We supply drive units to builders of robots and indexing tables, who bolt them into their own machines.
We need a hollow cycloidal reducer for one size of robot joint, sold without a motor, about 400 a year.

1. The ratio is 117:1. The output gives 412 Nm at 15 rpm, enough to hold 140 kg at 300 mm from the axis, from a 1.2 kW servo of 6 Nm (18 Nm peak, 2,000 rpm at most).
2. It survives 1,236 Nm for a moment, as in an emergency stop.
3. It carries a tilting moment of 1,670 Nm, from 3,340 N across the axis, 500 mm ahead of the middle of the output's support. It runs 5,000 hours at this and the rated load.
4. Backlash at the output is 1.5 arc minutes at most.
5. The joint's cables pass through the middle in a fixed guard tube, 41 mm outside. The tube's rear collar has a 74 mm spigot and three M4 screws, 90° apart, on an 82 mm circle.
6. The machine's frame has a 160 mm bore, twelve evenly spaced M8 fixings on a 176 mm circle, and two opposite 8 mm dowels on that circle, each 12° from a fixing. Its holes can be tapped or plain, as you need.
7. The output arm has a 76 mm pilot and twelve M8 screws on a 116 mm circle. It covers the front.
8. The motor's face is 110 mm square, with a 95 h7 pilot 5 mm high, four M8 screws on a 130 mm circle, and a 19 h6 shaft 55 mm long with a 6 mm key. One customer in five uses another make, with another face.
9. From the output face to the motor's face there is 150 mm. Nothing may reach more than 160 mm from the output axis. The mass is 14 kg at most.
10. It works in any position in a workshop, and lets no grease out.
11. Our buying price must stay under 1,500 euros at this volume.

**Design reasoning**

**A tube where the motor would like to be**

The rated load is the payload's own: 140 × 9.81 × 0.3 = 412 Nm. The motor's 6 Nm times 117 is 702 Nm, so the gearing needs an efficiency of at least 59%. At 15 rpm the motor turns at 1,755 rpm, under its limit.

The guard tube takes the middle, so the motor stands beside it. Half a motor face and half a tube are 55 + 20.5 = 75.5 mm, the least possible offset. Something must bridge that distance, so I let it do part of the reduction: a helical pair of 30 and 90 teeth gives 3:1 and the cycloid stage 39:1. A cycloid stage doing all 117 would need 118 ring pins. On the 143 mm circle that I can fit, they would stand 3.8 mm apart, with no room for a useful pin and lobe. Forty pins stand 11.2 mm apart and can be 6 mm thick.

With module 1.25 and a 20° helix the offset is 1.25 × 120 / (2 cos 20°) = 79.8 mm. The motor clears the tube by 4.3 mm, and the furthest corner of its mount lies 143 mm from the axis. Module 1.75 would put that corner at 173 mm, past the limit.

For the crank there are two layouts. Three small cranks round the bore would let the bore turn slowly with the output, but six eccentrics would have to be ground to one phase. One hollow crank on the main axis needs two. I take the single crank, for the price. Its bore turns at 585 rpm, which the fixed tube already guards against. The bore is 43 mm, 1 mm clear all round.

**Two discs and a ring of pins**

One disc would push the crank, square to its throw, with 412 / (39 × 0.0013) = 8.1 kN, turning with it. Two discs on opposed 1.3 mm throws push with 4.06 kN each, in opposite directions. Of these pushes the crank's bearings, 46 mm apart, feel only the couple: 4.06 × 12.9 / 46 = 1.1 kN.

The main bearings settle the diameters. In the common thin series, 618, a bearing of 130 mm bore is 165 mm outside and won't enter the frame's 160 mm bore. That series' 120 × 150 would put its seat at radius 60, inside the drive pins' outer edge at 61.5. So I order two angular contact bearings of 130 × 150 × 12 and accept their price. Set back to back, their contact lines meet the axis 36 + 140 × tan 40° = 153 mm apart. The front one takes 1,670 / 0.153 + 3,340 / 2 = 12.6 kN. With a rating of 22.6 kN that is 5.8 million turns, or about 6,500 hours at 15 rpm. One crossed roller bearing in front would leave the rear plate hanging from the front one.

The ring pins reach 149 mm across, so they go in through the bearing seat, and the outer bearing rings then shut them in. The case is tempered 42CrMo4. An aluminium case would be lighter, but over a 40 K rise its pin circle would outgrow the steel discs by 143 × 11 × 10⁻⁶ × 40 = 0.06 mm, thirty times the play I want there.

The case's forty pin grooves are where the price decides. Form grinding them one after another is the more accurate way; one stroke of a form-ground broach is far quicker. I broach. I expect a pitch error of about 0.005 mm, which should raise the load on the worst pin to some 1,300 N and its contact pressure to about 1,700 MPa. Both are estimates for the test rig. Discs, ring pins, drive pins and sleeves are hardened 100Cr6.

**Small plays without a costly fit**

Ring pins, sleeves and the discs' rollers are sorted in steps of 0.002 mm, then picked for each measured set. The sleeves' plays, 0.002 outside and 0.004 inside, give 0.006 / 54.5 rad, or 0.4 arc minutes. I estimate 0.9 for the whole cycloid stage. The helical pair's 0.16 mm at a radius of 59.9 mm is 9.2 arc minutes at the crank and 0.2 at the output.

Six sleeved pins on a 109 mm circle take the discs' turn to the output. The pin square to the throw takes 206 / (1.5 × 0.0545) = 2.5 kN. The pins are pressed into the rear plate but slide in the output plate, where only 3.5 mm of steel separates a hole from the bearing seat; a press fit would push that seat out of round. Between the pins, six pillars on the rear plate pass through the discs and take M10 screws.

With 0.004 mm of play, the holes of two separately ground plates would not always line up. I screw each pair together and jig grind both holes of a pin at one setting, within 0.01 mm. The plates are then a numbered pair, and neither can be replaced alone.

**The motor's end**

The case carries the output torque, so the gear housing sees little: the motor's weight and torque, and the pinion's push of 6 / 0.01995 = 301 N (900 N at the motor's peak). I chose aluminium A356 for it; its walls and the four M5 screws that hold it have still to be worked out with the motor's weight. Milled from solid it would start as a block of nearly 8 kg; a die casting tool wouldn't pay at 400 a year. So it is sand cast, with draft and 7 mm walls, and milled at its seats.

The motor's face belongs to a separate milled plate, so another make needs a new plate and no new casting. The motor's shaft slides into the pinion's bore, with a key and two set screws reached through plugged holes. The plate's pilot bore is 0.2 mm loose, so the shaft centres the motor before it is screwed down.

The crank runs in two 6812 bearings, the discs on caged rollers and the pinion in two 6906 bearings. The front crank bearing lies outside the sealed room, and an open one would let its grease creep out along the guard tube. So it is a 6812-2RS, sealed on both sides, whose lips rub at only π × 0.0656 × 600 / 60 = 2.1 m/s. Lip seals close the output, both ends of the crank and the input; O-rings close the housing's joints. Grease enters at the flange's rim, passes the discs and leaves at the rear. There are no hoses or cables except the customer's own in the tube.

**Building and opening it**

Pins and bearing go onto the rear plate, then the case, ring pins, rear disc, crank, spacers, front disc and sleeves. The output plate follows with its bearings and a ground shim that sets the main preload. From behind come the rear crank bearing, gear, housing, pinion and motor plate. The main seal changes from the front, and the crank's rear seal through the cable way with the motor plate off. The front crank seal needs the output plate drawn off.

**Against the list**

- Ratio and speed: met, 3 × 39 = 117, with 1,755 of 2,000 rpm at the motor.
- Rated 412 Nm: to be tested, with the 59% efficiency.
- Momentary 1,236 Nm: to be tested. At its 18 Nm peak the motor could pass this, with up to 18 × 117 = 2,106 Nm, so our instructions limit the drive to 10.5 Nm, or 1,229 Nm without losses. In braking the losses add to the load on the gearing, so the limit for that comes from the efficiency test.
- Tilting moment and 5,000 hours: to be tested, with the gearing's life. The main bearing works out at about 6,500 hours before its preload is counted. Its life with that preload of 3 to 5 kN, and the rollers' and gears', must be calculated before release.
- Backlash: 1.1 arc minutes estimated, to be tested.
- Guard tube: the bore is met, 43 mm for 41, or 1 mm clear. The collar is open: the seat takes only a spigot up to 2.5 mm high and hollowed out round the crank's end. The buyer has to confirm this, or the housing's seat must change. The collar has 7 mm under the motor plate, and a full round one goes in before that plate.
- Frame: bore and screws met, with a 159.98 mm nose and twelve 9 mm holes on 176 mm. Ten screws go in from behind; the two nearest the motor need nuts, with screws from the frame's side. The frame's dowels are open: they share the case's holes with the housing's, and two round ones would be as tight. I must ask the buyer for one diamond pin, or slot one hole at the front.
- Output arm and motor: met for the motor given, open for the other make. The arm gets a 76 mm opening, 10 mm deep, and twelve M8 threads on 116 mm; the motor a 95.2 mm bore, 6 mm deep, four M8 threads on 130 mm, and 1.5 mm beyond its shaft. The arm must cover the front crank bearing, which has its own grease outside the sealed room. The other make's plate isn't drawn yet: I need its face and shaft, and a different shaft means another pinion.
- Room: met, 134 of 150 mm deep and 143 of 160 mm from the axis.
- Mass: about 12.6 kg by estimate, to be weighed.
- Leaks in any position: to be tested. The front crank bearing has seals of its own, whose extra drag counts in the efficiency test.
- Price: not costed. Quotes, first for the bearings made to order, must show whether it stays under 1,500 euros. Broached grooves, sorted pins, the single crank and the sand casting serve it.

The housing's two dowels stand 176 mm apart. Two round ones would have 0.01 mm of room, and I would expect about one housing in eight to need fitting by hand. So one is a diamond pin, whose 2 mm lands give way along the line between the two by 8 × 0.01 / (2 × 2) = 0.02 mm. With the round one's 0.005 mm that makes 0.025 mm. If the errors spread normally, one in eight puts 0.01 mm at 1.5 standard deviations and 0.025 mm at 3.8, which leaves fewer than one housing in 5,000.

design.py (build123d, millimetres) builds the pieces and their assembly, and ends with product, the parts list, where each made piece names the folder of its shop programs. Its other words: bodies: what moves as one, the first standing still; joins: how the copies of a body hold; joints: a tree, each at 0 in the pose drawn; flexible: thin and springy; couples: gears, screws, belts and cables; order: each copy with the way it comes from, and how far; show: about six seconds of the product at work; stands: false if it is held, hung or bolted down; mounted: what a wall, door or bench holds; part_of: the larger machine; carries: the load of its use; yearly: how many are made in a year; spec: the ratings, loads, sizes and flows of such a product; lead: screwed in along its way; tools: tool points with their payload; tolerances: datums, sizes and fits that matter, by piece. Part 1 of 2:

FILE: design.py
"""Hollow cycloidal reducer, size 40C, 117 : 1, with an offset mount for a servo motor.

A helical pinion drives the hollow crank. Its two eccentrics roll two lobed discs round a ring of pins in the
case, and six sleeved pins pass the discs' slow turn to the output plate.
In the large pieces z runs along the bore from the front to the rear; in the fixed ones +x points toward the motor.
"""

import math

from build123d import *


# Fits and edges
EDGE = 0.5
SMALL_EDGE = 0.3
MOUTH = 0.4  # chamfer of tapped and reamed holes
SEAT = 0.01  # k5 under a bearing's inner ring, m5 on a pin
HOUSED = 0.02  # M7 or N7 round a bearing's outer ring
RUBBER_PRESS, LIP_PRESS = 0.3, 0.6  # on the diameter: a seal's rim to DIN 3760, and its lip
LEAD_IN, LEAD_IN_L = 0.6, 1.5  # taper on which a seal's lip rides onto its shaft
RUNNING = 0.04
SLIP = 0.02
SIDE_PLAY = 0.05
DRILL_POINT = 140
PITCH = {4: 0.7, 5: 0.8, 6: 1, 8: 1.25, 10: 1.5}
TAP_DRILL = {4: 3.3, 5: 4.2, 6: 5, 8: 6.8, 10: 8.5}
CLEARANCE = {5: 5.5, 6: 6.6, 10: 10.5}
COUNTERBORE = {5: (9.5, 7), 6: (11, 9), 10: (16.5, 10)}  # diameter, depth

# Bought parts: bore, outside, width
MAIN_BORE, MAIN_D, MAIN_W = 130, 150, 12  # thin angular contact bearing, a size made to order
MAIN_BALL, MAIN_BALLS = 7, 56  # C 22.6 kN and C0 32 kN: 6500 h at the tilting moment and 15 rpm
HIGH_LAND, LOW_LAND = 0.25, 0.95  # its shoulders, from the ball circle, in balls
CRANK_D, CRANK_BEARING_D, CRANK_BEARING_W = 60, 78, 10  # bearing 6812
CRANK_BALL, CRANK_BALLS, CRANK_BALL_CIRCLE = 5.5, 26, 70
BEARING_SEAL_T, BEARING_SEAL_SUNK = 1, 0.3  # in the front one, a 6812-2RS
INNER_LAND, OUTER_LAND = 0.8, 0.88  # from the ball circle, in balls
INPUT_D, INPUT_BEARING_D, INPUT_BEARING_W = 30, 47, 9  # bearing 6906
INPUT_BALL, INPUT_BALLS = 5, 14
ECCENTRIC_D, DISC_BORE, ROLLER_CAGE_W = 65, 77, 10.8  # roller and cage set, a size made to order
ROLLER_L, ROLLERS = 8, 26
OUTPUT_D, MAIN_SEAL_W = 134, 15  # lip seal, a size made to order
TRACK_D, FRONT_SEAL_D, FRONT_SEAL_W = 65, 80, 7  # DIN 3760, behind the front crank bearing
TAIL_D, CRANK_SEAL_D, CRANK_SEAL_W = 58, 72, 8  # DIN 3760
INPUT_SEAL_D, INPUT_SEAL_W = 42, 7  # DIN 3760
CORD, CORD_GROOVE_W, CORD_GROOVE_DEPTH = 2, 2.8, 1.6  # O-rings
KEY_W, KEY_L, KEY_SUNK, KEY_HUB_DEPTH = 5, 12, 3, 2.3  # DIN 6885 A, under the usual size as the shaft is hollow
GEAR_CLIP_GROOVE, GEAR_CLIP_GROOVE_W, GEAR_CLIP_T = 55, 2.15, 2  # DIN 471
INPUT_CLIP_GROOVE, INPUT_CLIP_GROOVE_W, INPUT_CLIP_T = 28.6, 1.6, 1.5  # DIN 471
SNAP_GROOVE, SNAP_GROOVE_W, SNAP_BORE, SNAP_T = 79.6, 2.15, 74, 2  # snap ring for a 78 bore
MAIN_SEAT_D, CRANK_SEAT_D, INPUT_SEAT_D = MAIN_D - HOUSED, CRANK_BEARING_D - HOUSED, INPUT_BEARING_D - HOUSED

# Cycloid stage
# Ring pins, sleeves and rollers are sorted in grades of 0.002 and picked for each measured set of case, discs, carrier
# and crank. These plays, on the diameter, leave 0.9 arcmin of backlash at the output; the helical pair adds 0.2
RING_PIN_PLAY, SLEEVE_PLAY, SLEEVE_BORE_PLAY, ROLLER_PLAY = 0.002, 0.002, 0.004, 0.003
# The pins lie half sunk in grooves of tempered steel, which are broached in one stroke instead of form ground
RING_PINS, RING_CIRCLE, RING_PIN_D = 40, 143, 6
LOBES = RING_PINS - 1
THROW = 1.3
SHORTENING = 2 * RING_PINS * THROW / RING_CIRCLE
FLANK_FOOT = math.degrees(math.acos((1 + RING_PINS * SHORTENING ** 2) / (SHORTENING * (1 + RING_PINS))))  # of crank, from a root
RUN_OUT = 1.1  # a flat wheel grinds the flanks and runs out in the roots, which are relieved and clear the pins
DISC_T, SPACER_T = 11, 1.8
SPACER_D, SPACER_BORE = 24, 16.8  # one on each pillar, so that grease passes between the discs
RING_W = 2 * DISC_T + SPACER_T + 4 * SIDE_PLAY
RING_BORE = 142.6
RING_PIN_L, SLEEVE_L = RING_W - 0.3, RING_W - 0.2

# Output carrier
PLATE_T, REAR_PLATE_T = 30, 16
OPENING_D, OPENING_DEPTH = 76, 10
SEAL_FLANGE_T, SEAL_GAP = 1, 0.5  # the seal sleeve's flange turns this far behind the front seal's full width
FRONT_SEAL_AT = PLATE_T - SEAL_FLANGE_T - SEAL_GAP - FRONT_SEAL_W
TORQUE_PINS, PIN_CIRCLE, TORQUE_PIN_D = 6, 109, 14
PIN_ANGLE = -6  # of the first torque pin from the motor's side
SCREW_ANGLE = 180 / TORQUE_PINS  # from a pin
TORQUE_PIN_L = PLATE_T + RING_W + REAR_PLATE_T
PIN_FOOT_D = 12  # pressed into the rear plate up to its shoulder; the output plate slides onto the pins
PIN_POSITION = 0.01  # diameter of the zone for each pin hole's axis, in both plates
SLEEVE_D, PILLAR_D, PILLAR_HOLE_D = 17, 16.5, 20
DRIVE_HOLE_D = SLEEVE_D + 2 * THROW
CARRIER_SCREW = 10
OUTPUT_HOLES, OUTPUT_CIRCLE, OUTPUT_SCREW = 12, 116, 8
CARRIER_SCREW_L, PILLAR_THREAD, OUTPUT_THREAD = 35, 20, 12
SHIM_T, MAIN_SHIM_BORE, CRANK_SHIM_D, CRANK_SHIM_BORE = 0.5, 130.5, 77.5, 74

# Case
FLANGE_D, NOSE_D = 190, 160
NOSE_AT, FLANGE_AT = 3, 24  # every _AT is a depth behind the output face
FLANGE_T = 14
NOSE_RELIEF_D, NOSE_RELIEF_W = 159, 2
REGISTER_D = 158
REAR_SPIGOT_D = REGISTER_D - 0.1  # carries the O-ring; the dowels locate the housing
BOLT_HOLES, BOLT_CIRCLE, BOLT_HOLE_D = 12, 176, 9
DOWEL_D, DOWEL_ANGLES = 8, (57, 237)
DOWEL_L, DOWEL_SUNK = 16, 10
DIAMOND_W, DIAMOND_H = 6, 11.6  # across the corners of the diamond pin's free end; the dowel's round leaves two lands 2 wide
DOWEL_SLIP_D, DOWEL_PRESS_D = DOWEL_D + SLIP, DOWEL_D - SEAT  # reamers for the case and for the housing
HOUSING_SCREW, HOUSING_SCREW_L, CASE_THREAD, HOUSING_SCREW_ANGLES = 5, 35, 7.5, (66, 150, 210, 294)
REAR_PLATE_AT = PLATE_T + RING_W
HOUSING_AT = FLANGE_AT + FLANGE_T
CASE_CORD_AT = HOUSING_AT + 4
CASE_END_AT = REAR_PLATE_AT + MAIN_W + 1
# Grease inlet in the flange's rim, for a DIN 906 plug; its duct ends between two ring pins, at the front disc
INLET, INLET_PITCH, INLET_PLUG_L, INLET_THREAD, INLET_DEPTH = 8, 1, 8, 10, 13
INLET_ANGLE, INLET_AT = 13.5 * 360 / RING_PINS, FLANGE_AT + FLANGE_T / 2
DUCT_D, DUCT_AT = 2.5, PLATE_T + 2.5

# Crank and input gears
BORE_D, BORE_CHAMFER = 43, 1.8
FLARE_D, FLARE_L = 54, 20  # rear mouth of the cable way
COLLAR_D = 72  # between the roller sets
WASHER_D, WASHER_T, WASHER_RELIEF = 74, 2, 0.5
ECCENTRIC_W = (RING_W - SPACER_T) / 2
MODULE, PINION_TEETH, GEAR_TEETH, HELIX, PRESSURE_ANGLE, BACKLASH = 1.25, 30, 90, 20, 20, 0.08
GEAR_AT, GEAR_W, PINION_W, HUB_D = 72, 10, 12, 68
WEB_HOLES, WEB_CIRCLE, WEB_HOLE_D = 6, 90, 12  # grease passes through these
OFFSET = MODULE * (PINION_TEETH + GEAR_TEETH) / 2 / math.cos(math.radians(HELIX))
SEAL_SLEEVE_AT = OPENING_DEPTH + CRANK_BEARING_W
SEAL_SLEEVE_L = PLATE_T - SEAL_SLEEVE_AT
REAR_BEARING_AT = REAR_PLATE_AT + WASHER_T
HUB_AT = REAR_BEARING_AT + CRANK_BEARING_W
SNAP_GROOVE_AT = HUB_AT + SHIM_T + SNAP_T - SNAP_GROOVE_W
GEAR_CLIP_AT = GEAR_AT + GEAR_W
KEY_AT = (HUB_AT + GEAR_CLIP_AT) / 2
CRANK_SEAL_AT, CRANK_END_AT = 88, 98
PINION_AT = GEAR_AT - (PINION_W - GEAR_W) / 2
PINION_COLLAR_D = 34
INPUT_BEARING_AT = PINION_AT + PINION_W + 1
BEARING_SPACER_T, INNER_SPACER_BORE, OUTER_SPACER_D, OUTER_SPACER_BORE = 1, 30.5, 46.5, 42.5
INPUT_CLIP_AT = INPUT_BEARING_AT + 2 * INPUT_BEARING_W + BEARING_SPACER_T

# Gear housing
PAD_W, PAD_R, PAD_REACH, PAD_AT, PAD_EDGE = 105, 9, 131, 59, 1
MOTOR_ANGLE = 56  # below the horizontal
DRAFT, CAST_R, BLEND_R, CAST_STOCK = 1.5, 3, 2.5, 3
GATE_FLAT = 93  # where the gate is milled off the rim
RIM_T = 36
NOTCH_W = 14.5  # leaves each flange hole open, and lets the head of an M8 socket screw bear on the steel flange
NUT_NOTCH_DEPTH = 18  # the two under the pad take a nut
REGISTER_DEPTH = CASE_END_AT + 1 - HOUSING_AT
ROOM_D, ROOM_DEPTH, WALL = 142, 47, 7
BOSS_D, BOSS_H, CABLE_WAY_D = 96, 61, 74  # the crank seal is changed through the cable way
GUARD_SCREW, GUARD_THREAD, GUARD_CIRCLE, GUARD_ANGLES = 4, 6, 82, (90, 180, 270)  # for the joint's cable guard tube
SEAL_SHOULDER_D, CLIP_ROOM_DEPTH = 64, ROOM_DEPTH + 1.5
PINION_ROOM_D = 44
PLUG, PLUG_PITCH, PLUG_L, PLUG_HEAD_D, PLUG_RING_T = 10, 1, 8, 14, 1  # DIN 908
PLUG_CIRCLE, PLUG_ANGLES, PLUG_BOSS_D, PLUG_BOSS_R = 124, (120, 240), 20, 2  # the grease outlets

# Motor plate: the face of a 110 mm servo (pilot 95 h7 x 5, 4 x M8 on 130, shaft 19 h6 x 55 with a DIN 6885 key of 6)
MOTOR_PLATE_W, MOTOR_PLATE_R = 110, 10
MOTOR_PLATE_T, SPIGOT_L, SPIGOT_GAP = 28, 2.9, 0.1  # a piece of its own, one for each size of motor
SPIGOT_D = INPUT_SEAT_D - RUNNING
MOTOR_PLATE_AT = INPUT_CLIP_AT + SPIGOT_L + SPIGOT_GAP
MOTOR_PILOT_D, PILOT_DEPTH, MOTOR_CIRCLE, MOTOR_SCREW, MOTOR_THREAD = 95, 6, 130, 8, 16
MOTOR_SHAFT_D, MOTOR_KEY_W, MOTOR_KEY_DEPTH = 19, 6, 2.8
# The pilot (D9) lets the motor float, so that its shaft centres it in the pinion's bore (F6) before it is screwed down.
PILOT_D, MOTOR_BORE_D = MOTOR_PILOT_D + 0.2, MOTOR_SHAFT_D + SLIP
END_CAP_D, END_CAP_W = 26, 6.5  # keeps the grease out of the motor bore
PLATE_SCREW, PLATE_SCREW_L, PLATE_SCREW_CIRCLE, PAD_THREAD = 6, 25, 76, 14
PLATE_CORD_BORE, COUPLING_ROOM_D = 54, 36
PINION_END_AT = MOTOR_PLATE_AT + MOTOR_PLATE_T - PILOT_DEPTH
SET_SCREW, SET_SCREW_AT = 5, PINION_END_AT - 7
ACCESS_ANGLES, KEYWAY_ANGLE = (0, 90), 210  # with the keyway there, each set screw stands under a hole of its own
SET_SCREW_ANGLES = [(angle - KEYWAY_ANGLE) % 360 for angle in ACCESS_ANGLES]
ACCESS_PLUG, ACCESS_PLUG_L, ACCESS_HEAD_D, ACCESS_THREAD = 10, 16, 22.4, 19  # ISO 10642, closes such a hole


def polar(radius, angle):
    return radius * math.cos(math.radians(angle)), radius * math.sin(math.radians(angle))


def on_circle(diameter, angles):
    return [polar(diameter / 2, angle) for angle in angles]


def evenly(count, first=0):
    return [first + 360 * k / count for k in range(count)]


def contour(origin, *corners):
    """A turned contour as (radius, z), from corners (diameter, depth) or (diameter, depth, chamfer)."""
    plain = [Vector(corner[0] / 2, corner[1] - origin) for corner in corners]
    points = []
    for k, corner in enumerate(corners):
        if len(corner) == 2:
            points.append(plain[k])
        else:
            points += [plain[k] + (plain[n % len(plain)] - plain[k]).normalized() * corner[2] for n in (k - 1, k + 1)]
    return [(point.X, point.Y) for point in points]


# Hole patterns
RING_PIN_PLACES = on_circle(RING_CIRCLE, evenly(RING_PINS))
PIN_PLACES = on_circle(PIN_CIRCLE, evenly(TORQUE_PINS))
PILLAR_PLACES = on_circle(PIN_CIRCLE, evenly(TORQUE_PINS, SCREW_ANGLE))
DRIVE_HOLE_PLACES = on_circle(PIN_CIRCLE, evenly(TORQUE_PINS, PIN_ANGLE))
PILLAR_HOLE_PLACES = on_circle(PIN_CIRCLE, evenly(TORQUE_PINS, PIN_ANGLE + SCREW_ANGLE))
OUTPUT_PLACES = on_circle(OUTPUT_CIRCLE, evenly(OUTPUT_HOLES, 180 / OUTPUT_HOLES))
BOLT_ANGLES = evenly(BOLT_HOLES, 180 / BOLT_HOLES)
BOLT_PLACES = on_circle(BOLT_CIRCLE, BOLT_ANGLES)
NOTCH_ANGLES, NUT_NOTCH_ANGLES = BOLT_ANGLES[1:-1], [BOLT_ANGLES[0], BOLT_ANGLES[-1]]
DOWEL_PLACES = on_circle(BOLT_CIRCLE, DOWEL_ANGLES)
HOUSING_SCREW_PLACES = on_circle(BOLT_CIRCLE, HOUSING_SCREW_ANGLES)
WEB_PLACES = on_circle(WEB_CIRCLE, evenly(WEB_HOLES, 180 / WEB_HOLES))
PLUG_PLACES = on_circle(PLUG_CIRCLE, PLUG_ANGLES)
GUARD_PLACES = on_circle(GUARD_CIRCLE, GUARD_ANGLES)
MOTOR_PLACES = on_circle(MOTOR_CIRCLE, evenly(4, 45))
PLATE_SCREW_PLACES = on_circle(PLATE_SCREW_CIRCLE, evenly(4, 45))
PAD_SCREW_PLACES = [(OFFSET + x, y) for x, y in PLATE_SCREW_PLACES]

# Half sections of the turned pieces: along the outside to the rear, and back along the inside
CASE_SECTION = contour(
    NOSE_AT,
    (NOSE_D - SLIP, NOSE_AT, EDGE), (NOSE_D - SLIP, FLANGE_AT), (FLANGE_D, FLANGE_AT, EDGE), (FLANGE_D, HOUSING_AT, EDGE),
    (REAR_SPIGOT_D, HOUSING_AT), (REAR_SPIGOT_D, CASE_END_AT, 2 * EDGE),
    (MAIN_SEAT_D, CASE_END_AT, EDGE), (MAIN_SEAT_D, REAR_PLATE_AT), (RING_BORE, REAR_PLATE_AT), (RING_BORE, PLATE_T),
    (MAIN_SEAT_D, PLATE_T), (MAIN_SEAT_D, NOSE_AT, EDGE))
OUTPUT_PLATE_SECTION = contour(
    0,
    (OUTPUT_D, 0, EDGE), (OUTPUT_D, PLATE_T - MAIN_W - SHIM_T), (MAIN_BORE + SEAT, PLATE_T - MAIN_W - SHIM_T),
    (MAIN_BORE + SEAT, PLATE_T, EDGE),
    (FRONT_SEAL_D, PLATE_T, EDGE), (FRONT_SEAL_D, FRONT_SEAL_AT), (CRANK_SEAT_D, FRONT_SEAL_AT, SMALL_EDGE),
    (CRANK_SEAT_D, OPENING_DEPTH), (OPENING_D, OPENING_DEPTH), (OPENING_D, 0, EDGE))
REAR_PLATE_SECTION = contour(
    REAR_PLATE_AT,
    (MAIN_BORE + SEAT, REAR_PLATE_AT, EDGE), (MAIN_BORE + SEAT, REAR_PLATE_AT + MAIN_W), (OUTPUT_D, REAR_PLATE_AT + MAIN_W),
    (OUTPUT_D, TORQUE_PIN_L, EDGE),
    (CRANK_SEAT_D, TORQUE_PIN_L, SMALL_EDGE), (CRANK_SEAT_D, REAR_PLATE_AT, SMALL_EDGE))
CRANK_SECTION = contour(
    OPENING_DEPTH,
    (CRANK_D + SEAT, OPENING_DEPTH, EDGE), (CRANK_D + SEAT, PLATE_T + ECCENTRIC_W), (COLLAR_D, PLATE_T + ECCENTRIC_W),
    (COLLAR_D, REAR_PLATE_AT - ECCENTRIC_W), (CRANK_D + SEAT, REAR_PLATE_AT - ECCENTRIC_W), (CRANK_D + SEAT, HUB_AT, EDGE),
    (TAIL_D - SLIP, HUB_AT), (TAIL_D - SLIP, CRANK_END_AT - LEAD_IN_L), (TAIL_D - 2 * LEAD_IN, CRANK_END_AT),
    (FLARE_D, CRANK_END_AT), (BORE_D, CRANK_END_AT - FLARE_L), (BORE_D, OPENING_DEPTH, BORE_CHAMFER))
WASHER_SECTION = contour(
    0,
    (WASHER_D, 0), (WASHER_D, WASHER_T - WASHER_RELIEF), (TRACK_D, WASHER_T - WASHER_RELIEF), (TRACK_D, WASHER_T),
    (CRANK_D + SEAT + RUNNING, WASHER_T), (CRANK_D + SEAT + RUNNING, 0, EDGE))
SEAL_SLEEVE_SECTION = contour(
    SEAL_SLEEVE_AT,
    (TRACK_D - 2 * LEAD_IN, SEAL_SLEEVE_AT), (TRACK_D, SEAL_SLEEVE_AT + LEAD_IN_L), (TRACK_D, PLATE_T - SEAL_FLANGE_T, EDGE),
    (WASHER_D, PLATE_T - SEAL_FLANGE_T), (WASHER_D, PLATE_T), (CRANK_D, PLATE_T, EDGE), (CRANK_D, SEAL_SLEEVE_AT, SMALL_EDGE))
HUB_SECTION = contour(
    HUB_AT,
    (HUB_D, HUB_AT, SMALL_EDGE), (HUB_D, GEAR_CLIP_AT), (TAIL_D, GEAR_CLIP_AT, SMALL_EDGE), (TAIL_D, HUB_AT, EDGE))
PINION_SECTION = contour(
    PINION_AT,
    (PINION_COLLAR_D, PINION_AT), (PINION_COLLAR_D, INPUT_BEARING_AT), (INPUT_D + SEAT, INPUT_BEARING_AT),
    (INPUT_D + SEAT, PINION_END_AT - LEAD_IN_L), (INPUT_D - 2 * LEAD_IN, PINION_END_AT),
    (MOTOR_BORE_D, PINION_END_AT, EDGE), (MOTOR_BORE_D, PINION_AT + END_CAP_W), (END_CAP_D, PINION_AT + END_CAP_W),
    (END_CAP_D, PINION_AT, EDGE))
SLEEVE_SECTION = contour(
    0,
    (SLEEVE_D - SLEEVE_PLAY, 0, SMALL_EDGE), (SLEEVE_D - SLEEVE_PLAY, SLEEVE_L, SMALL_EDGE),
    (TORQUE_PIN_D, SLEEVE_L, SMALL_EDGE), (TORQUE_PIN_D, 0, SMALL_EDGE))
TORQUE_PIN_SECTION = contour(
    0,
    (0, 0), (TORQUE_PIN_D - SLEEVE_BORE_PLAY, 0, SMALL_EDGE), (TORQUE_PIN_D - SLEEVE_BORE_PLAY, REAR_PLATE_AT),
    (PIN_FOOT_D + SEAT, REAR_PLATE_AT, SMALL_EDGE), (PIN_FOOT_D + SEAT, TORQUE_PIN_L, EDGE), (0, TORQUE_PIN_L))


def half_section(points):
    with BuildSketch(Plane.XZ) as sketch:
        with BuildLine():
            Polyline(*points, close=True)
        make_face()
    return sketch.sketch


def annulus(outside, bore, z=0):
    with BuildSketch(Plane.XY.offset(z)) as sketch:
        Circle(outside / 2)
        Circle(bore / 2, mode=Mode.SUBTRACT)
    return sketch.sketch


def point_length(diameter):
    return diameter / 2 / math.tan(math.radians(DRILL_POINT / 2))


def core_depth(size, thread):
    return thread + 3 * PITCH[size]


def tapped_hole(size, thread, depth=None, mouth=MOUTH, core=None):
    """A tapped hole along +z, with its chamfered mouth and the drill's point."""
    core, depth = core or TAP_DRILL[size], depth or core_depth(size, thread)
    with BuildPart() as hole:
        revolve(half_section(contour(0, (0, 0), (size + 2 * mouth, 0), (size, mouth), (size, thread), (core, thread),
                                     (core, depth), (0, depth + point_length(core)))), Axis.Z)
    return hole.part


def plain_hole(diameter, depth, mouth=MOUTH):
    """A drilled or reamed hole along +z, with its chamfered mouth and the drill's point."""
    with BuildPart() as hole:
        revolve(half_section(contour(0, (0, 0), (diameter + 2 * mouth, 0), (diameter, mouth), (diameter, depth),
                                     (0, depth + point_length(diameter)))), Axis.Z)
    return hole.part


def from_front(places, z=0):
    return [Pos(x, y, z) for x, y in places]


def from_rear(places, z):
    return [Pos(x, y, z) * Rot(180, 0, 0) for x, y in places]


def from_rim(angle, radius, z):
    """A place on the outside, with its z toward the axis."""
    return Rot(0, 0, angle) * Pos(radius, 0, z) * Rot(0, -90, 0)


def flank_point(phase, stock=0):
    """Where a ring pin touches the disc, stock further out. phase: degrees of crank, 0 in the root on +x, 360 in the next."""
    angle = phase / LOBES
    centre = Vector(polar(RING_CIRCLE / 2, angle)) - Vector(polar(THROW, RING_PINS * angle))
    normal = Vector(polar(RING_CIRCLE / 2, angle)) - Vector(polar(RING_PINS * THROW, RING_PINS * angle))
    return centre + normal.normalized() * (stock - RING_PIN_D / 2)


def flank_phases(steps):
    """Phases over one lobe, from foot to foot."""
    return [FLANK_FOOT + (360 - 2 * FLANK_FOOT) * k / steps for k in range(steps + 1)]


def root_point(stock=0):
    """Where the straight run-out under a flank's foot meets the root's arc, stock further out."""
    normal = flank_point(FLANK_FOOT, 1) - flank_point(FLANK_FOOT)
    return flank_point(FLANK_FOOT, stock) + normal.rotate(Axis.Z, -90) * RUN_OUT


def mirrored(point):
    return Vector(point.X, -point.Y)


def wheel_face(tooth, count, first=0):
    """The face inside one tooth's edges, patterned round z."""
    return Face(Wire([edge.rotate(Axis.Z, angle) for angle in evenly(count, first) for edge in tooth]))


def pitch_diameter(teeth):
    return MODULE * teeth / math.cos(math.radians(HELIX))


def helix_lead(teeth):
    return math.pi * pitch_diameter(teeth) / math.tan(math.radians(HELIX))


def helical_teeth(teeth, width, hand):
    """An involute wheel from z = 0, with a tooth on +x at half its width; hand is 1 for right, -1 for left."""
    pitch = pitch_diameter(teeth) / 2
    pressure = math.atan(math.tan(math.radians(PRESSURE_ANGLE)) / math.cos(math.radians(HELIX)))
    base, root, tip = pitch * math.cos(pressure), pitch - 1.25 * MODULE, pitch + MODULE
    twist = hand * 360 * width / helix_lead(teeth)

    def half_tooth(radius):
        roll = math.acos(min(base / radius, 1))
        return math.degrees(math.pi / 2 / teeth - BACKLASH / 2 / pitch + math.tan(pressure) - pressure - math.tan(roll) + roll)

    radii = [root + (tip - root) * k / 4 for k in range(5)]
    rising = [polar(r, -half_tooth(r)) for r in radii]
    falling = [polar(r, half_tooth(r)) for r in reversed(radii)]
    with BuildLine() as tooth:
        Spline(*rising)
        Line(rising[-1], falling[0])
        Spline(*falling)
        Line(falling[-1], polar(root, 360 / teeth - half_tooth(root)))
    return Solid.extrude_linear_with_rotation(wheel_face(tooth.edges(), teeth, -twist / 2), (0, 0, 0), (0, 0, width), twist)


def make_case():
    flange_front, flange_rear = FLANGE_AT - NOSE_AT, HOUSING_AT - NOSE_AT
    with BuildPart() as case:
        revolve(half_section(CASE_SECTION), Axis.Z)
        # O-ring groove on the rear spigot
        extrude(annulus(FLANGE_D, REGISTER_D - 2 * CORD_GROOVE_DEPTH, CASE_CORD_AT - NOSE_AT), CORD_GROOVE_W, mode=Mode.SUBTRACT)
        # Grinding relief at the root of the nose
        extrude(annulus(FLANGE_D, NOSE_RELIEF_D, flange_front), -NOSE_RELIEF_W, mode=Mode.SUBTRACT)
        # Grooves of the ring pins
        with BuildSketch(Plane.XY.offset(PLATE_T - NOSE_AT)):
            with Locations(RING_PIN_PLACES):
                Circle(RING_PIN_D / 2)
        extrude(amount=RING_W, mode=Mode.SUBTRACT)
        with Locations(from_front(BOLT_PLACES, flange_rear)):
            Hole(BOLT_HOLE_D / 2)
        with Locations(from_front(DOWEL_PLACES, flange_front) + from_rear(DOWEL_PLACES, flange_rear)):
            add(plain_hole(DOWEL_SLIP_D, FLANGE_T), mode=Mode.SUBTRACT)
        with Locations(from_rear(HOUSING_SCREW_PLACES, flange_rear)):
            add(tapped_hole(HOUSING_SCREW, CASE_THREAD), mode=Mode.SUBTRACT)
        # Grease inlet and its duct
        with Locations(from_rim(INLET_ANGLE, FLANGE_D / 2, INLET_AT - NOSE_AT)):
            add(tapped_hole(INLET, INLET_THREAD, INLET_DEPTH, core=INLET - INLET_PITCH), mode=Mode.SUBTRACT)
        with BuildSketch(from_rim(INLET_ANGLE, FLANGE_D / 2, DUCT_AT - NOSE_AT)):
            Circle(DUCT_D / 2)
        extrude(amount=(FLANGE_D - RING_BORE) / 2 + 1, mode=Mode.SUBTRACT)
    return case.part


def make_output_plate():
    head_d, head_depth = COUNTERBORE[CARRIER_SCREW]
    with BuildPart() as plate:
        revolve(half_section(OUTPUT_PLATE_SECTION), Axis.Z)
        with Locations(from_front(PIN_PLACES) + from_rear(PIN_PLACES, PLATE_T)):
            add(plain_hole(TORQUE_PIN_D, PLATE_T), mode=Mode.SUBTRACT)
        with Locations(from_rear(PILLAR_PLACES, 0)):
            CounterBoreHole(CLEARANCE[CARRIER_SCREW] / 2, head_d / 2, head_depth)
        with Locations(OUTPUT_PLACES):
            add(tapped_hole(OUTPUT_SCREW, OUTPUT_THREAD), mode=Mode.SUBTRACT)
    return plate.part


def make_rear_plate():
    with BuildPart() as plate:
        revolve(half_section(REAR_PLATE_SECTION), Axis.Z)
        with BuildSketch():
            with Locations(PILLAR_PLACES):
                Circle(PILLAR_D / 2)
        extrude(amount=-RING_W)
        chamfer(plate.edges().group_by(Axis.Z)[0], EDGE)
        extrude(annulus(SNAP_GROOVE, SNAP_BORE, SNAP_GROOVE_AT - REAR_PLATE_AT), SNAP_GROOVE_W, mode=Mode.SUBTRACT)
        with Locations(PIN_PLACES):
            add(plain_hole(PIN_FOOT_D, REAR_PLATE_T), mode=Mode.SUBTRACT)
        with Locations(from_front(PILLAR_PLACES, -RING_W)):
            add(tapped_hole(CARRIER_SCREW, PILLAR_THREAD), mode=Mode.SUBTRACT)
    return plate.part


def make_cycloid_disc():
    foot, root = flank_point(FLANK_FOOT), root_point()
    with BuildLine() as lobe:
        Line(mirrored(foot), mirrored(root))
        TangentArc(mirrored(root), root, tangent=mirrored(root - foot))
        Line(root, foot)
        Spline(*[flank_point(phase) for phase in flank_phases(48)])
    with BuildPart() as disc:
        with BuildSketch():
            add(wheel_face(lobe.edges(), LOBES))
            Circle(DISC_BORE / 2, mode=Mode.SUBTRACT)
            with Locations(DRIVE_HOLE_PLACES):
                Circle(DRIVE_HOLE_D / 2, mode=Mode.SUBTRACT)
        extrude(amount=DISC_T)
        chamfer([edge for edge in disc.edges().filter_by(GeomType.CIRCLE) if edge.is_closed], SMALL_EDGE)
        with Locations(PILLAR_HOLE_PLACES):
            Hole(PILLAR_HOLE_D / 2)
    return disc.part


def make_crank():
    with BuildPart() as crank:
        revolve(half_section(CRANK_SECTION), Axis.Z)
        # Two opposed eccentrics
        for side, at in ((1, PLATE_T), (-1, REAR_PLATE_AT - ECCENTRIC_W)):
            with BuildSketch(Plane.XY.offset(at - OPENING_DEPTH)):
                with Locations((side * THROW, 0)):
                    Circle((ECCENTRIC_D - ROLLER_PLAY) / 2)
                Circle(TAIL_D / 2, mode=Mode.SUBTRACT)
            extrude(amount=ECCENTRIC_W)
        # Keyway and circlip groove of the gear
        with BuildSketch(Plane.YZ.offset(TAIL_D / 2 - KEY_SUNK)):
            with Locations((0, KEY_AT - OPENING_DEPTH)):
                SlotOverall(KEY_L, KEY_W, rotation=90)
        extrude(amount=KEY_W, mode=Mode.SUBTRACT)
        extrude(annulus(CRANK_D, GEAR_CLIP_GROOVE, GEAR_CLIP_AT - OPENING_DEPTH), GEAR_CLIP_GROOVE_W, mode=Mode.SUBTRACT)
    return crank.part


def make_crank_gear():
    with BuildPart() as gear:
        with Locations((0, 0, GEAR_AT - HUB_AT)):
            add(helical_teeth(GEAR_TEETH, GEAR_W, -1))
        Hole(CRANK_D / 2)
        revolve(half_section(HUB_SECTION), Axis.Z)
        with Locations(WEB_PLACES):
            Hole(WEB_HOLE_D / 2)
        with BuildSketch():
            Rectangle(TAIL_D / 2 + KEY_HUB_DEPTH, KEY_W, align=(Align.MIN, Align.CENTER))
        extrude(amount=GEAR_CLIP_AT - HUB_AT, mode=Mode.SUBTRACT)
    return gear.part


def make_input_pinion():
    with BuildPart() as pinion:
        add(helical_teeth(PINION_TEETH, PINION_W, 1))
        Hole(INPUT_D / 2)
        revolve(half_section(PINION_SECTION), Axis.Z)
        extrude(annulus(PINION_COLLAR_D, INPUT_CLIP_GROOVE, INPUT_CLIP_AT - PINION_AT), INPUT_CLIP_GROOVE_W, mode=Mode.SUBTRACT)
        with BuildSketch():
            Rectangle(MOTOR_SHAFT_D / 2 + MOTOR_KEY_DEPTH, MOTOR_KEY_W, align=(Align.MIN, Align.CENTER))
        extrude(amount=PINION_END_AT - PINION_AT, mode=Mode.SUBTRACT)
        for angle in SET_SCREW_ANGLES:
            with BuildSketch(Plane((0, 0, SET_SCREW_AT - PINION_AT), z_dir=polar(1, angle))):
                Circle(SET_SCREW / 2)
            extrude(amount=INPUT_D, mode=Mode.SUBTRACT)
    return pinion.part


def housing_casting(stock=0):
    """The gear housing's outside. It parts behind the bevel of the pad's front face; stock lies on the faces that are milled."""
    pad_front, pad_top, dome_top = PAD_AT - HOUSING_AT, MOTOR_PLATE_AT - HOUSING_AT, ROOM_DEPTH + WALL
    parting, boss_top = pad_front + PAD_EDGE, BOSS_H + CAST_STOCK
    lean = 2 * math.tan(math.radians(DRAFT))
    dome_d = ROOM_D + 2 * WALL
    with BuildSketch(Plane.XY.offset(parting)) as pad:
        with Locations((PAD_REACH - PAD_W / 2, 0)):
            RectangleRounded(PAD_W, PAD_W, PAD_R)
    with BuildPart() as cove:  # between the rim and the pad's front face
        with BuildSketch(Plane.XZ):
            with Locations((FLANGE_D / 2 + BLEND_R - SMALL_EDGE, pad_front - BLEND_R + SMALL_EDGE)):
                Rectangle(CAST_R, CAST_R, align=(Align.MAX, Align.MIN))
                Circle(BLEND_R, mode=Mode.SUBTRACT)
        revolve(axis=Axis.Z)
        extrude(pad.sketch, -CAST_R - PAD_EDGE, taper=50, mode=Mode.INTERSECT)
    with BuildPart() as casting:
        with BuildSketch(Plane.XZ) as drum:
            Polygon(*contour(0, (0, parting), (FLANGE_D, parting),
                             (FLANGE_D - lean * (RIM_T - parting), RIM_T), (dome_d, RIM_T),
                             (dome_d - lean * (dome_top - RIM_T), dome_top), (BOSS_D, dome_top),
                             (BOSS_D - 2 * CAST_R, boss_top), (0, boss_top)), align=None)
            fillet([v for v in drum.vertices() if v.Y > parting and 0 < v.X <= dome_d / 2], CAST_R)
            fillet([v for v in drum.vertices() if v.Y > parting and v.X > BOLT_CIRCLE / 2], CAST_R / 2)
        revolve(axis=Axis.Z)
        extrude(pad.sketch, pad_top + stock - parting, taper=DRAFT)
        fillet(casting.edges(Select.NEW).filter_by_position(Axis.Z, parting + 1, pad_top), BLEND_R)
        with BuildSketch(Plane.XY.offset(dome_top)):
            with Locations(PLUG_PLACES):
                Circle(PLUG_BOSS_D / 2)
        extrude(amount=BOSS_H + stock - dome_top, taper=10)
        fillet(casting.edges(Select.LAST).group_by(Axis.Z)[0].sort_by(Axis.Y), PLUG_BOSS_R)
        with BuildSketch(Plane.XY.offset(parting)):
            Circle(FLANGE_D / 2)
        extrude(amount=-parting - stock, taper=DRAFT)
        extrude(pad.sketch, -PAD_EDGE, taper=45)
        add(cove.part)
    return casting.part


def gear_room_section(front):
    """The cored room round the rear plate and the crank gear, from z = front."""
    with BuildSketch(Plane.XZ) as room:
        narrow = ROOM_D - 2 * math.tan(math.radians(DRAFT)) * (ROOM_DEPTH - REGISTER_DEPTH)
        wide = ROOM_D + 2 * math.tan(math.radians(DRAFT)) * (REGISTER_DEPTH - front)
        Polygon(*contour(0, (0, front), (wide, front), (narrow, ROOM_DEPTH), (0, ROOM_DEPTH)), align=None)
        fillet(room.vertices().group_by(Axis.Y)[-1].sort_by(Axis.X)[-1], CAST_R)
    return room.sketch


def make_gear_housing():
    pad_top, seal_floor = MOTOR_PLATE_AT - HOUSING_AT, CRANK_SEAL_AT - HOUSING_AT
    seal_mouth = seal_floor + CRANK_SEAL_W + EDGE
    head_d, head_depth = COUNTERBORE[HOUSING_SCREW]
    with BuildPart() as pinion_room:
        revolve(half_section(contour(
            HOUSING_AT, (0, PINION_AT - 1), (PINION_ROOM_D, PINION_AT - 1), (PINION_ROOM_D, INPUT_BEARING_AT),
            (INPUT_SEAT_D, INPUT_BEARING_AT), (INPUT_SEAT_D, MOTOR_PLATE_AT - EDGE),
            (INPUT_SEAT_D + 2 * EDGE, MOTOR_PLATE_AT), (0, MOTOR_PLATE_AT))), Axis.Z)
    with BuildPart() as housing:
        add(housing_casting())
        revolve(gear_room_section(0), Axis.Z, mode=Mode.SUBTRACT)
        # Register with a lead-in for the O-ring, room for the gear's circlip, seal seat, cable way and the guard tube's seat
        revolve(half_section(contour(
            0, (0, 0), (REGISTER_D + 4 * EDGE, 0), (REGISTER_D, 2 * EDGE), (REGISTER_D, REGISTER_DEPTH), (CABLE_WAY_D, REGISTER_DEPTH),
            (CABLE_WAY_D, CLIP_ROOM_DEPTH), (SEAL_SHOULDER_D, CLIP_ROOM_DEPTH), (SEAL_SHOULDER_D, seal_floor),
            (CRANK_SEAL_D, seal_floor), (CRANK_SEAL_D, seal_mouth, EDGE),
            (CABLE_WAY_D, seal_mouth), (CABLE_WAY_D, BOSS_H), (BOSS_D, BOSS_H), (BOSS_D, pad_top), (0, pad_top))), Axis.Z, mode=Mode.SUBTRACT)
        with Locations((OFFSET, 0)):
            add(pinion_room.part, mode=Mode.SUBTRACT)
        # Notches behind the flange's holes
        for angles, depth in ((NOTCH_ANGLES, RIM_T + 1), (NUT_NOTCH_ANGLES, NUT_NOTCH_DEPTH)):
            with BuildSketch():
                for angle in angles:
                    with Locations(polar(FLANGE_D / 2, angle)):
                        SlotCenterToCenter(FLANGE_D - BOLT_CIRCLE, NOTCH_W, rotation=angle)
            extrude(amount=depth, mode=Mode.SUBTRACT)
        with Locations(from_rear(GUARD_PLACES, BOSS_H)):
            add(tapped_hole(GUARD_SCREW, GUARD_THREAD), mode=Mode.SUBTRACT)
        with Locations(DOWEL_PLACES):
            add(plain_hole(DOWEL_PRESS_D, DOWEL_SUNK + 1), mode=Mode.SUBTRACT)
        with Locations(from_front(HOUSING_SCREW_PLACES, RIM_T)):
            CounterBoreHole(CLEARANCE[HOUSING_SCREW] / 2, head_d / 2, head_depth)
        with Locations(from_rear(PAD_SCREW_PLACES, pad_top)):
            add(tapped_hole(PLATE_SCREW, PAD_THREAD), mode=Mode.SUBTRACT)
        with Locations(PLUG_PLACES):
            Hole(PLUG / 2)
        split(bisect_by=Plane.YZ.offset(-GATE_FLAT))
    return housing.part


def make_motor_plate():
    head_d, head_depth = COUNTERBORE[PLATE_SCREW]
    pilot_floor = MOTOR_PLATE_T - PILOT_DEPTH
    with BuildPart() as plate:
        with BuildSketch():
            RectangleRounded(MOTOR_PLATE_W, MOTOR_PLATE_W, MOTOR_PLATE_R)
        extrude(amount=MOTOR_PLATE_T)
        chamfer(plate.edges().group_by(Axis.Z)[-1], EDGE)
        # Spigot that centres the plate and keeps the input bearings in
        with BuildSketch():
            Circle(SPIGOT_D / 2)
        extrude(amount=-SPIGOT_L)
        chamfer(plate.edges().group_by(Axis.Z)[0], SMALL_EDGE)
        # Seal bore, room round the set screws and the motor's pilot
        revolve(half_section(contour(
            0, (0, -SPIGOT_L), (INPUT_SEAL_D + 2 * EDGE, -SPIGOT_L), (INPUT_SEAL_D, EDGE - SPIGOT_L), (INPUT_SEAL_D, INPUT_SEAL_W),
            (COUPLING_ROOM_D, INPUT_SEAL_W), (COUPLING_ROOM_D, pilot_floor), (PILOT_D, pilot_floor),
            (PILOT_D, MOTOR_PLATE_T - EDGE), (PILOT_D + 2 * EDGE, MOTOR_PLATE_T), (0, MOTOR_PLATE_T))), Axis.Z, mode=Mode.SUBTRACT)
        middle = PLATE_CORD_BORE + CORD
        extrude(annulus(middle + CORD_GROOVE_W, middle - CORD_GROOVE_W), CORD_GROOVE_DEPTH, mode=Mode.SUBTRACT)
        with Locations(from_front(PLATE_SCREW_PLACES, pilot_floor)):
            CounterBoreHole(CLEARANCE[PLATE_SCREW] / 2, head_d / 2, head_depth)
        with Locations(from_rear(MOTOR_PLACES, MOTOR_PLATE_T)):
            add(tapped_hole(MOTOR_SCREW, MOTOR_THREAD), mode=Mode.SUBTRACT)
        with Locations([from_rim(angle, MOTOR_PLATE_W / 2, SET_SCREW_AT - MOTOR_PLATE_AT) for angle in ACCESS_ANGLES]):
            add(tapped_hole(ACCESS_PLUG, ACCESS_THREAD, MOTOR_PLATE_W / 2, (ACCESS_HEAD_D - ACCESS_PLUG) / 2), mode=Mode.SUBTRACT)
    return plate.part


def pin(diameter, length, edge):
    with BuildPart() as part:
        with BuildSketch():
            Circle(diameter / 2)
        extrude(amount=length)
        chamfer(part.edges().filter_by(GeomType.CIRCLE), edge)
    return part.part


def flat_ring(outside, bore, thickness):
    with BuildPart() as ring:
        extrude(annulus(outside, bore), thickness)
    return ring.part


def make_ring_pin():
    return pin(RING_PIN_D - RING_PIN_PLAY, RING_PIN_L, SMALL_EDGE)


def make_diamond_pin():
    """A dowel with its free end milled to a diamond, slim along x, which points to the other dowel."""
    blank = make_dowel()
    with BuildPart() as part:
        add(blank)
        with BuildSketch():
            Circle(DOWEL_D)
            Polygon((DIAMOND_W / 2, 0), (0, DIAMOND_H / 2), (-DIAMOND_W / 2, 0), (0, -DIAMOND_H / 2), align=None, mode=Mode.SUBTRACT)
        extrude(amount=DOWEL_L - DOWEL_SUNK, mode=Mode.SUBTRACT)
    return part.part


def make_torque_pin():
    with BuildPart() as part:
        revolve(half_section(TORQUE_PIN_SECTION), Axis.Z)
    return part.part


def make_pin_sleeve():
    with BuildPart() as sleeve:
        revolve(half_section(SLEEVE_SECTION), Axis.Z)
    return sleeve.part


def make_side_washer():
    with BuildPart() as washer:
        revolve(half_section(WASHER_SECTION), Axis.Z)
    return washer.part


def make_seal_sleeve():  # the front seal's track, and the front roller set's side washer
    with BuildPart() as sleeve:
        revolve(half_section(SEAL_SLEEVE_SECTION), Axis.Z)
    return sleeve.part


def make_disc_spacer():
    return flat_ring(SPACER_D, SPACER_BORE, SPACER_T)


def make_main_shim():
    return flat_ring(OUTPUT_D, MAIN_SHIM_BORE, SHIM_T)


def make_crank_shim():
    return flat_ring(CRANK_SHIM_D, CRANK_SHIM_BORE, SHIM_T)


def make_inner_spacer():
    return flat_ring(PINION_COLLAR_D, INNER_SPACER_BORE, BEARING_SPACER_T)


def make_outer_spacer():
    return flat_ring(OUTER_SPACER_D, OUTER_SPACER_BORE, BEARING_SPACER_T)


# Bought parts


def bearing_ring(seat, pitch, width, ball, lands=(0.66, 0.66)):
    """One ring of a ball bearing. lands: how far its front and rear shoulders stay from the pitch circle, in ball radii."""
    way = 1 if seat > pitch else -1
    front, rear = (pitch + way * ball * land for land in lands)
    step = [(rear, width / 2), (front, width / 2)] if front != rear else []
    with BuildPart() as ring:
        revolve(half_section(contour(0, (seat, 0, SMALL_EDGE), (seat, width, SMALL_EDGE), (rear, width), *step, (front, 0))), Axis.Z)
        with Locations((0, 0, width / 2)):
            Torus(pitch / 2, (ball + RUNNING) / 2, mode=Mode.SUBTRACT)
    return ring.part


def caged_balls(pitch, width, ball, count):
    with BuildPart() as row:
        extrude(annulus(pitch + 1.2, pitch - 1.2, width / 2), ball / 2 + 0.6, both=True)
        with Locations((0, 0, width / 2)), PolarLocations(pitch / 2, count):
            Sphere(ball / 2, rotation=(0, 0, 90))
    return row.part


MAIN_ROW = ((MAIN_BORE + MAIN_D) / 2, MAIN_W, MAIN_BALL)
CRANK_ROW = (CRANK_BALL_CIRCLE, CRANK_BEARING_W, CRANK_BALL)
INPUT_ROW = ((INPUT_D + INPUT_BEARING_D) / 2, INPUT_BEARING_W, INPUT_BALL)


def make_main_bearing_inner():
    return bearing_ring(MAIN_BORE, *MAIN_ROW, lands=(HIGH_LAND, LOW_LAND))


def make_main_bearing_outer():
    return bearing_ring(MAIN_D, *MAIN_ROW, lands=(LOW_LAND, HIGH_LAND))


def make_main_bearing_balls():
    return caged_balls(*MAIN_ROW, MAIN_BALLS)


def make_crank_bearing_inner():
    return bearing_ring(CRANK_D, *CRANK_ROW, lands=(INNER_LAND, INNER_LAND))


def make_crank_bearing_outer():
    return bearing_ring(CRANK_BEARING_D, *CRANK_ROW, lands=(OUTER_LAND, OUTER_LAND))


def make_crank_bearing_ball():
    with BuildPart() as ball:
        Sphere(CRANK_BALL / 2)
    return ball.part


def make_crank_bearing_cage():
    pitch, width, ball = CRANK_ROW
    with BuildPart() as cage:
        extrude(annulus(pitch + 3.6, pitch - 3.6, width / 2 - 2), ball)
        with Locations((0, 0, width / 2)), PolarLocations(pitch / 2, CRANK_BALLS):
            Sphere((ball + RUNNING) / 2, mode=Mode.SUBTRACT)
    return cage.part


def make_sealed_bearing_inner():
    return make_crank_bearing_inner()


def make_sealed_bearing_outer():
    return make_crank_bearing_outer()


def make_sealed_bearing_balls():
    return caged_balls(*CRANK_ROW, CRANK_BALLS)


def make_bearing_seal():
    return flat_ring(CRANK_BALL_CIRCLE + OUTER_LAND * CRANK_BALL + SEAT, CRANK_BALL_CIRCLE - INNER_LAND * CRANK_BALL - SEAT, BEARING_SEAL_T)


def make_input_bearing_inner():
    return bearing_ring(INPUT_D, *INPUT_ROW)


def make_input_bearing_outer():
    return bearing_ring(INPUT_BEARING_D, *INPUT_ROW)


def make_input_bearing_balls():
    return caged_balls(*INPUT_ROW, INPUT_BALLS)


def make_roller_set():
    pitch = (ECCENTRIC_D + DISC_BORE) / 2
    with BuildPart() as rollers:
        extrude(annulus(pitch + 3, pitch - 3, DISC_T / 2), ROLLER_CAGE_W / 2, both=True)
        with Locations((0, 0, DISC_T / 2)), PolarLocations(pitch / 2, ROLLERS):
            Cylinder((DISC_BORE - ECCENTRIC_D) / 4, ROLLER_L)
    return rollers.part


def lip_seal(shaft, outside, width):
    """A shaft seal with its closed face at z = 0: rim, grooved face, dust lip and sealing lip."""
    rim, lip, middle = outside + RUBBER_PRESS, shaft - LIP_PRESS, (shaft + outside) / 2
    with BuildPart() as seal:
        revolve(half_section(contour(
            0, (lip, 0), (middle - 1, 0), (middle, 0.6), (middle + 2, 0.6), (middle + 3, 0), (rim, 0, EDGE), (rim, width, EDGE),
            (outside - 3, width), (outside - 3, 2), (shaft + 4, 2), (shaft + 5, width - 2), (shaft + 2, width - 2),
            (lip, width - 3), (lip, width - 3.4), (shaft + 1.6, 2), (lip, 0.6))), Axis.Z)
    return seal.part


def make_main_seal():
    return lip_seal(OUTPUT_D, MAIN_D, MAIN_SEAL_W)


def make_front_seal():
    return lip_seal(TRACK_D, FRONT_SEAL_D, FRONT_SEAL_W)


def make_crank_seal():
    return lip_seal(TAIL_D - SLIP, CRANK_SEAL_D, CRANK_SEAL_W)


def make_input_seal():
    return lip_seal(INPUT_D, INPUT_SEAL_D, INPUT_SEAL_W)

def make_end_cap():
    rim = END_CAP_D + RUBBER_PRESS
    with BuildPart() as cap:
        revolve(half_section(contour(0, (0, 0), (rim, 0, EDGE), (rim, END_CAP_W, EDGE), (END_CAP_D - 3, END_CAP_W),
                                     (END_CAP_D - 3, 1.5), (0, 1.5))), Axis.Z)
    return cap.part


def o_ring(bore):
    with BuildPart() as ring:
        Torus((bore + CORD) / 2, CORD / 2)
    return ring.part


def make_case_o_ring():  # as stretched into its groove
    return o_ring(REGISTER_D - 2 * CORD_GROOVE_DEPTH - 0.3)


def make_plate_o_ring():
    return o_ring(PLATE_CORD_BORE)


def shaft_circlip(groove, thickness, width, lug):
    with BuildPart() as clip:
        with BuildSketch():
            with Locations((width / 4, 0)):
                Circle(groove / 2 + 0.75 * width)
            with Locations((-groove / 2 - lug / 2 + 1, 0)):
                RectangleRounded(lug + 2, 2.4 * lug, 1.5)
            Circle(groove / 2, mode=Mode.SUBTRACT)
            Rectangle(groove, 0.4 * lug, align=(Align.MAX, Align.CENTER), mode=Mode.SUBTRACT)
            with Locations([(-groove / 2 - lug / 2, side * 0.7 * lug) for side in (1, -1)]):
                Circle(1, mode=Mode.SUBTRACT)
        extrude(amount=thickness)
    return clip.part


def make_gear_circlip():
    return shaft_circlip(GEAR_CLIP_GROOVE, GEAR_CLIP_T, 5.6, 7.3)


def make_input_circlip():
    return shaft_circlip(INPUT_CLIP_GROOVE, INPUT_CLIP_T, 3.5, 5)


def make_snap_ring():
    with BuildPart() as ring:
        extrude(annulus(SNAP_GROOVE, SNAP_BORE), SNAP_T)
        with Locations((SNAP_BORE / 2, 0)):
            Box(12, 10, 4 * SNAP_T, mode=Mode.SUBTRACT)
    return ring.part


def make_gear_key():
    with BuildPart() as key:
        with BuildSketch(Plane.YZ):
            SlotOverall(KEY_L, KEY_W, rotation=90)
        extrude(amount=KEY_W)
    return key.part


def make_dowel():
    return pin(DOWEL_D + SEAT, DOWEL_L, 0.8)


def cap_screw(size, length, head, key):
    """ISO 4762, its shank along -z."""
    with BuildPart() as screw:
        revolve(half_section(contour(0, (0, -length), (size, -length, 0.6), (size, 0), (head, 0), (head, size), (0, size))), Axis.Z)
        fillet(screw.edges().filter_by(GeomType.CIRCLE).sort_by(Axis.Z)[-1], size / 8)
        with BuildSketch(Plane.XY.offset(size)):
            RegularPolygon(key / 2, 6, major_radius=False)
        extrude(amount=-size / 2, mode=Mode.SUBTRACT)
        # The socket's floor and its countersunk mouth
        with Locations((0, 0, size / 2)):
            Cone(0, key / 2, key / 5, align=(Align.CENTER, Align.CENTER, Align.MAX), mode=Mode.SUBTRACT)
        with Locations((0, 0, size)):
            Cone(0, 0.62 * key, 0.4 * key, align=(Align.CENTER, Align.CENTER, Align.MAX), mode=Mode.SUBTRACT)
    return screw.part


def make_carrier_screw():
    return cap_screw(CARRIER_SCREW, CARRIER_SCREW_L, 16, 8)


def make_housing_screw():
    return cap_screw(HOUSING_SCREW, HOUSING_SCREW_L, 8.5, 4)


def make_plate_screw():
    return cap_screw(PLATE_SCREW, PLATE_SCREW_L, 10, 5)


def make_set_screw():
    """ISO 4026, as long as it is thick, along -z."""
    size = SET_SCREW
    with BuildPart() as screw:
        revolve(half_section(contour(0, (0, -size), (size, -size, 0.6), (size, 0), (0, 0))), Axis.Z)
        with BuildSketch():
            RegularPolygon(size / 4, 6, major_radius=False)
        extrude(amount=-0.4 * size, mode=Mode.SUBTRACT)
    return screw.part


def make_access_plug():
    """ISO 10642, along -z from the top of its head."""
    size, length, head = ACCESS_PLUG, ACCESS_PLUG_L, ACCESS_HEAD_D
    with BuildPart() as screw:
        revolve(half_section(contour(0, (0, -length), (size, -length, EDGE), (size, (size - head) / 2), (head, 0), (0, 0))), Axis.Z)
        with BuildSketch():
            RegularPolygon(0.3 * size, 6, major_radius=False)
        extrude(amount=-0.4 * size, mode=Mode.SUBTRACT)
    return screw.part


def make_grease_plug():
    with BuildPart() as plug:
        revolve(half_section(contour(0, (0, -PLUG_L), (PLUG, -PLUG_L, 0.6), (PLUG, 0), (PLUG_HEAD_D, 0), (PLUG_HEAD_D, 3, EDGE), (0, 3))), Axis.Z)
        with BuildSketch(plug.faces().sort_by(Axis.Z)[-1]):
            RegularPolygon(2.5, 6, major_radius=False)
        extrude(amount=-5, mode=Mode.SUBTRACT)
    return plug.part


def make_inlet_plug():
    """DIN 906, along -z; its taper thread is drawn plain."""
    with BuildPart() as plug:
        revolve(half_section(contour(0, (0, -INLET_PLUG_L), (INLET, -INLET_PLUG_L, 0.6), (INLET, 0), (0, 0))), Axis.Z)
        with BuildSketch():
            RegularPolygon(2, 6, major_radius=False)
        extrude(amount=-4, mode=Mode.SUBTRACT)
    return plug.part


def make_plug_washer():
    return flat_ring(PLUG_HEAD_D, PLUG + 0.2, PLUG_RING_T)


# The bore lies along y, with the output face at y = 0 and the motor plate's lowest corner on the floor.
CORNER = MOTOR_PLATE_W / 2 - MOTOR_PLATE_R
AXIS_HEIGHT = polar(OFFSET + CORNER, MOTOR_ANGLE)[1] + polar(CORNER, MOTOR_ANGLE)[0] + MOTOR_PLATE_R
FRONT_DISC_AT, REAR_DISC_AT = PLATE_T + SIDE_PLAY, REAR_PLATE_AT - SIDE_PLAY - DISC_T
BACKWARD = Rot(180, 0, 0)


def at(depth, x=0, y=0, turn=0):
    """A place in the reducer, at a depth behind the output face."""
    return Pos(0, 0, AXIS_HEIGHT) * Rot(-90, 0, 0) * Rot(0, 0, MOTOR_ANGLE) * Pos(x, y, depth) * Rot(0, 0, turn)


def on_carrier(depth, x=0, y=0):
    return at(depth, turn=PIN_ANGLE) * Pos(x, y)


def on_input(depth):
    return at(depth, OFFSET, turn=KEYWAY_ANGLE)


if __name__ == "__main__":
    disc, roller_set, disc_spacer = make_cycloid_disc(), make_roller_set(), make_disc_spacer()
    ring_pin, torque_pin, pin_sleeve, dowel = make_ring_pin(), make_torque_pin(), make_pin_sleeve(), make_dowel()
    main_inner, main_outer, main_balls = make_main_bearing_inner(), make_main_bearing_outer(), make_main_bearing_balls()
    crank_inner, crank_outer = make_crank_bearing_inner(), make_crank_bearing_outer()
    crank_ball, crank_cage, bearing_seal = make_crank_bearing_ball(), make_crank_bearing_cage(), make_bearing_seal()
    input_inner, input_outer, input_balls = make_input_bearing_inner(), make_input_bearing_outer(), make_input_bearing_balls()
    carrier_screw, housing_screw, plate_screw = make_carrier_screw(), make_housing_screw(), make_plate_screw()
    set_screw, access_plug, grease_plug, plug_washer = make_set_screw(), make_access_plug(), make_grease_plug(), make_plug_washer()
    main_seats = [at(PLATE_T - MAIN_W), at(REAR_PLATE_AT + MAIN_W) * BACKWARD]
    crank_seat, sealed_seat = at(REAR_BEARING_AT), at(OPENING_DEPTH)
    input_seats = [on_input(INPUT_BEARING_AT), on_input(INPUT_CLIP_AT - INPUT_BEARING_W)]
    ball_places = from_front(on_circle(CRANK_ROW[0], evenly(CRANK_BALLS)), CRANK_BEARING_W / 2)
    assembly = Compound(children=[
        at(NOSE_AT) * make_case(),  # Case-1
        *[at(PLATE_T + (RING_W - RING_PIN_L) / 2, *place) * ring_pin for place in RING_PIN_PLACES],  # Ring pin
        at(NOSE_AT) * make_main_seal(),  # Main seal-1
        at(INLET_AT) * from_rim(INLET_ANGLE, FLANGE_D / 2 - MOUTH, 0) * BACKWARD * make_inlet_plug(),  # Inlet plug-1
        *[seat * main_outer for seat in main_seats],  # Main bearing outer
        *[seat * main_balls for seat in main_seats],  # Main bearing balls
        *[seat * main_inner for seat in main_seats],  # Main bearing inner
        on_carrier(0) * make_output_plate(),  # Output plate-1
        on_carrier(REAR_PLATE_AT) * make_rear_plate(),  # Rear plate-1
        at(PLATE_T - MAIN_W - SHIM_T) * make_main_shim(),  # Main shim-1
        *[on_carrier(0, *place) * torque_pin for place in PIN_PLACES],  # Torque pin
        *[on_carrier(PLATE_T + (RING_W - SLEEVE_L) / 2, *place) * pin_sleeve for place in PIN_PLACES],  # Pin sleeve
        *[on_carrier(COUNTERBORE[CARRIER_SCREW][1], *place) * BACKWARD * carrier_screw for place in PILLAR_PLACES],  # Carrier screw
        at(FRONT_DISC_AT, THROW) * disc,  # Cycloid disc-1
        at(REAR_DISC_AT, -THROW, turn=180) * disc,  # Cycloid disc-2
        at(FRONT_DISC_AT, THROW) * roller_set,  # Roller set-1
        at(REAR_DISC_AT, -THROW) * roller_set,  # Roller set-2
        *[on_carrier(PLATE_T + ECCENTRIC_W, *place) * disc_spacer for place in PILLAR_PLACES],  # Disc spacer
        at(OPENING_DEPTH) * make_crank(),  # Crank-1
        at(SEAL_SLEEVE_AT) * make_seal_sleeve(),  # Seal sleeve-1
        at(FRONT_SEAL_AT) * make_front_seal(),  # Front seal-1
        at(REAR_PLATE_AT) * make_side_washer(),  # Side washer-1
        crank_seat * crank_outer,  # Crank bearing outer-1
        crank_seat * crank_cage,  # Crank bearing cage-1
        *[crank_seat * place * crank_ball for place in ball_places],  # Crank bearing ball
        crank_seat * crank_inner,  # Crank bearing inner-1
        sealed_seat * make_sealed_bearing_outer(),  # Sealed bearing outer-1
        sealed_seat * make_sealed_bearing_balls(),  # Sealed bearing balls-1
        sealed_seat * make_sealed_bearing_inner(),  # Sealed bearing inner-1
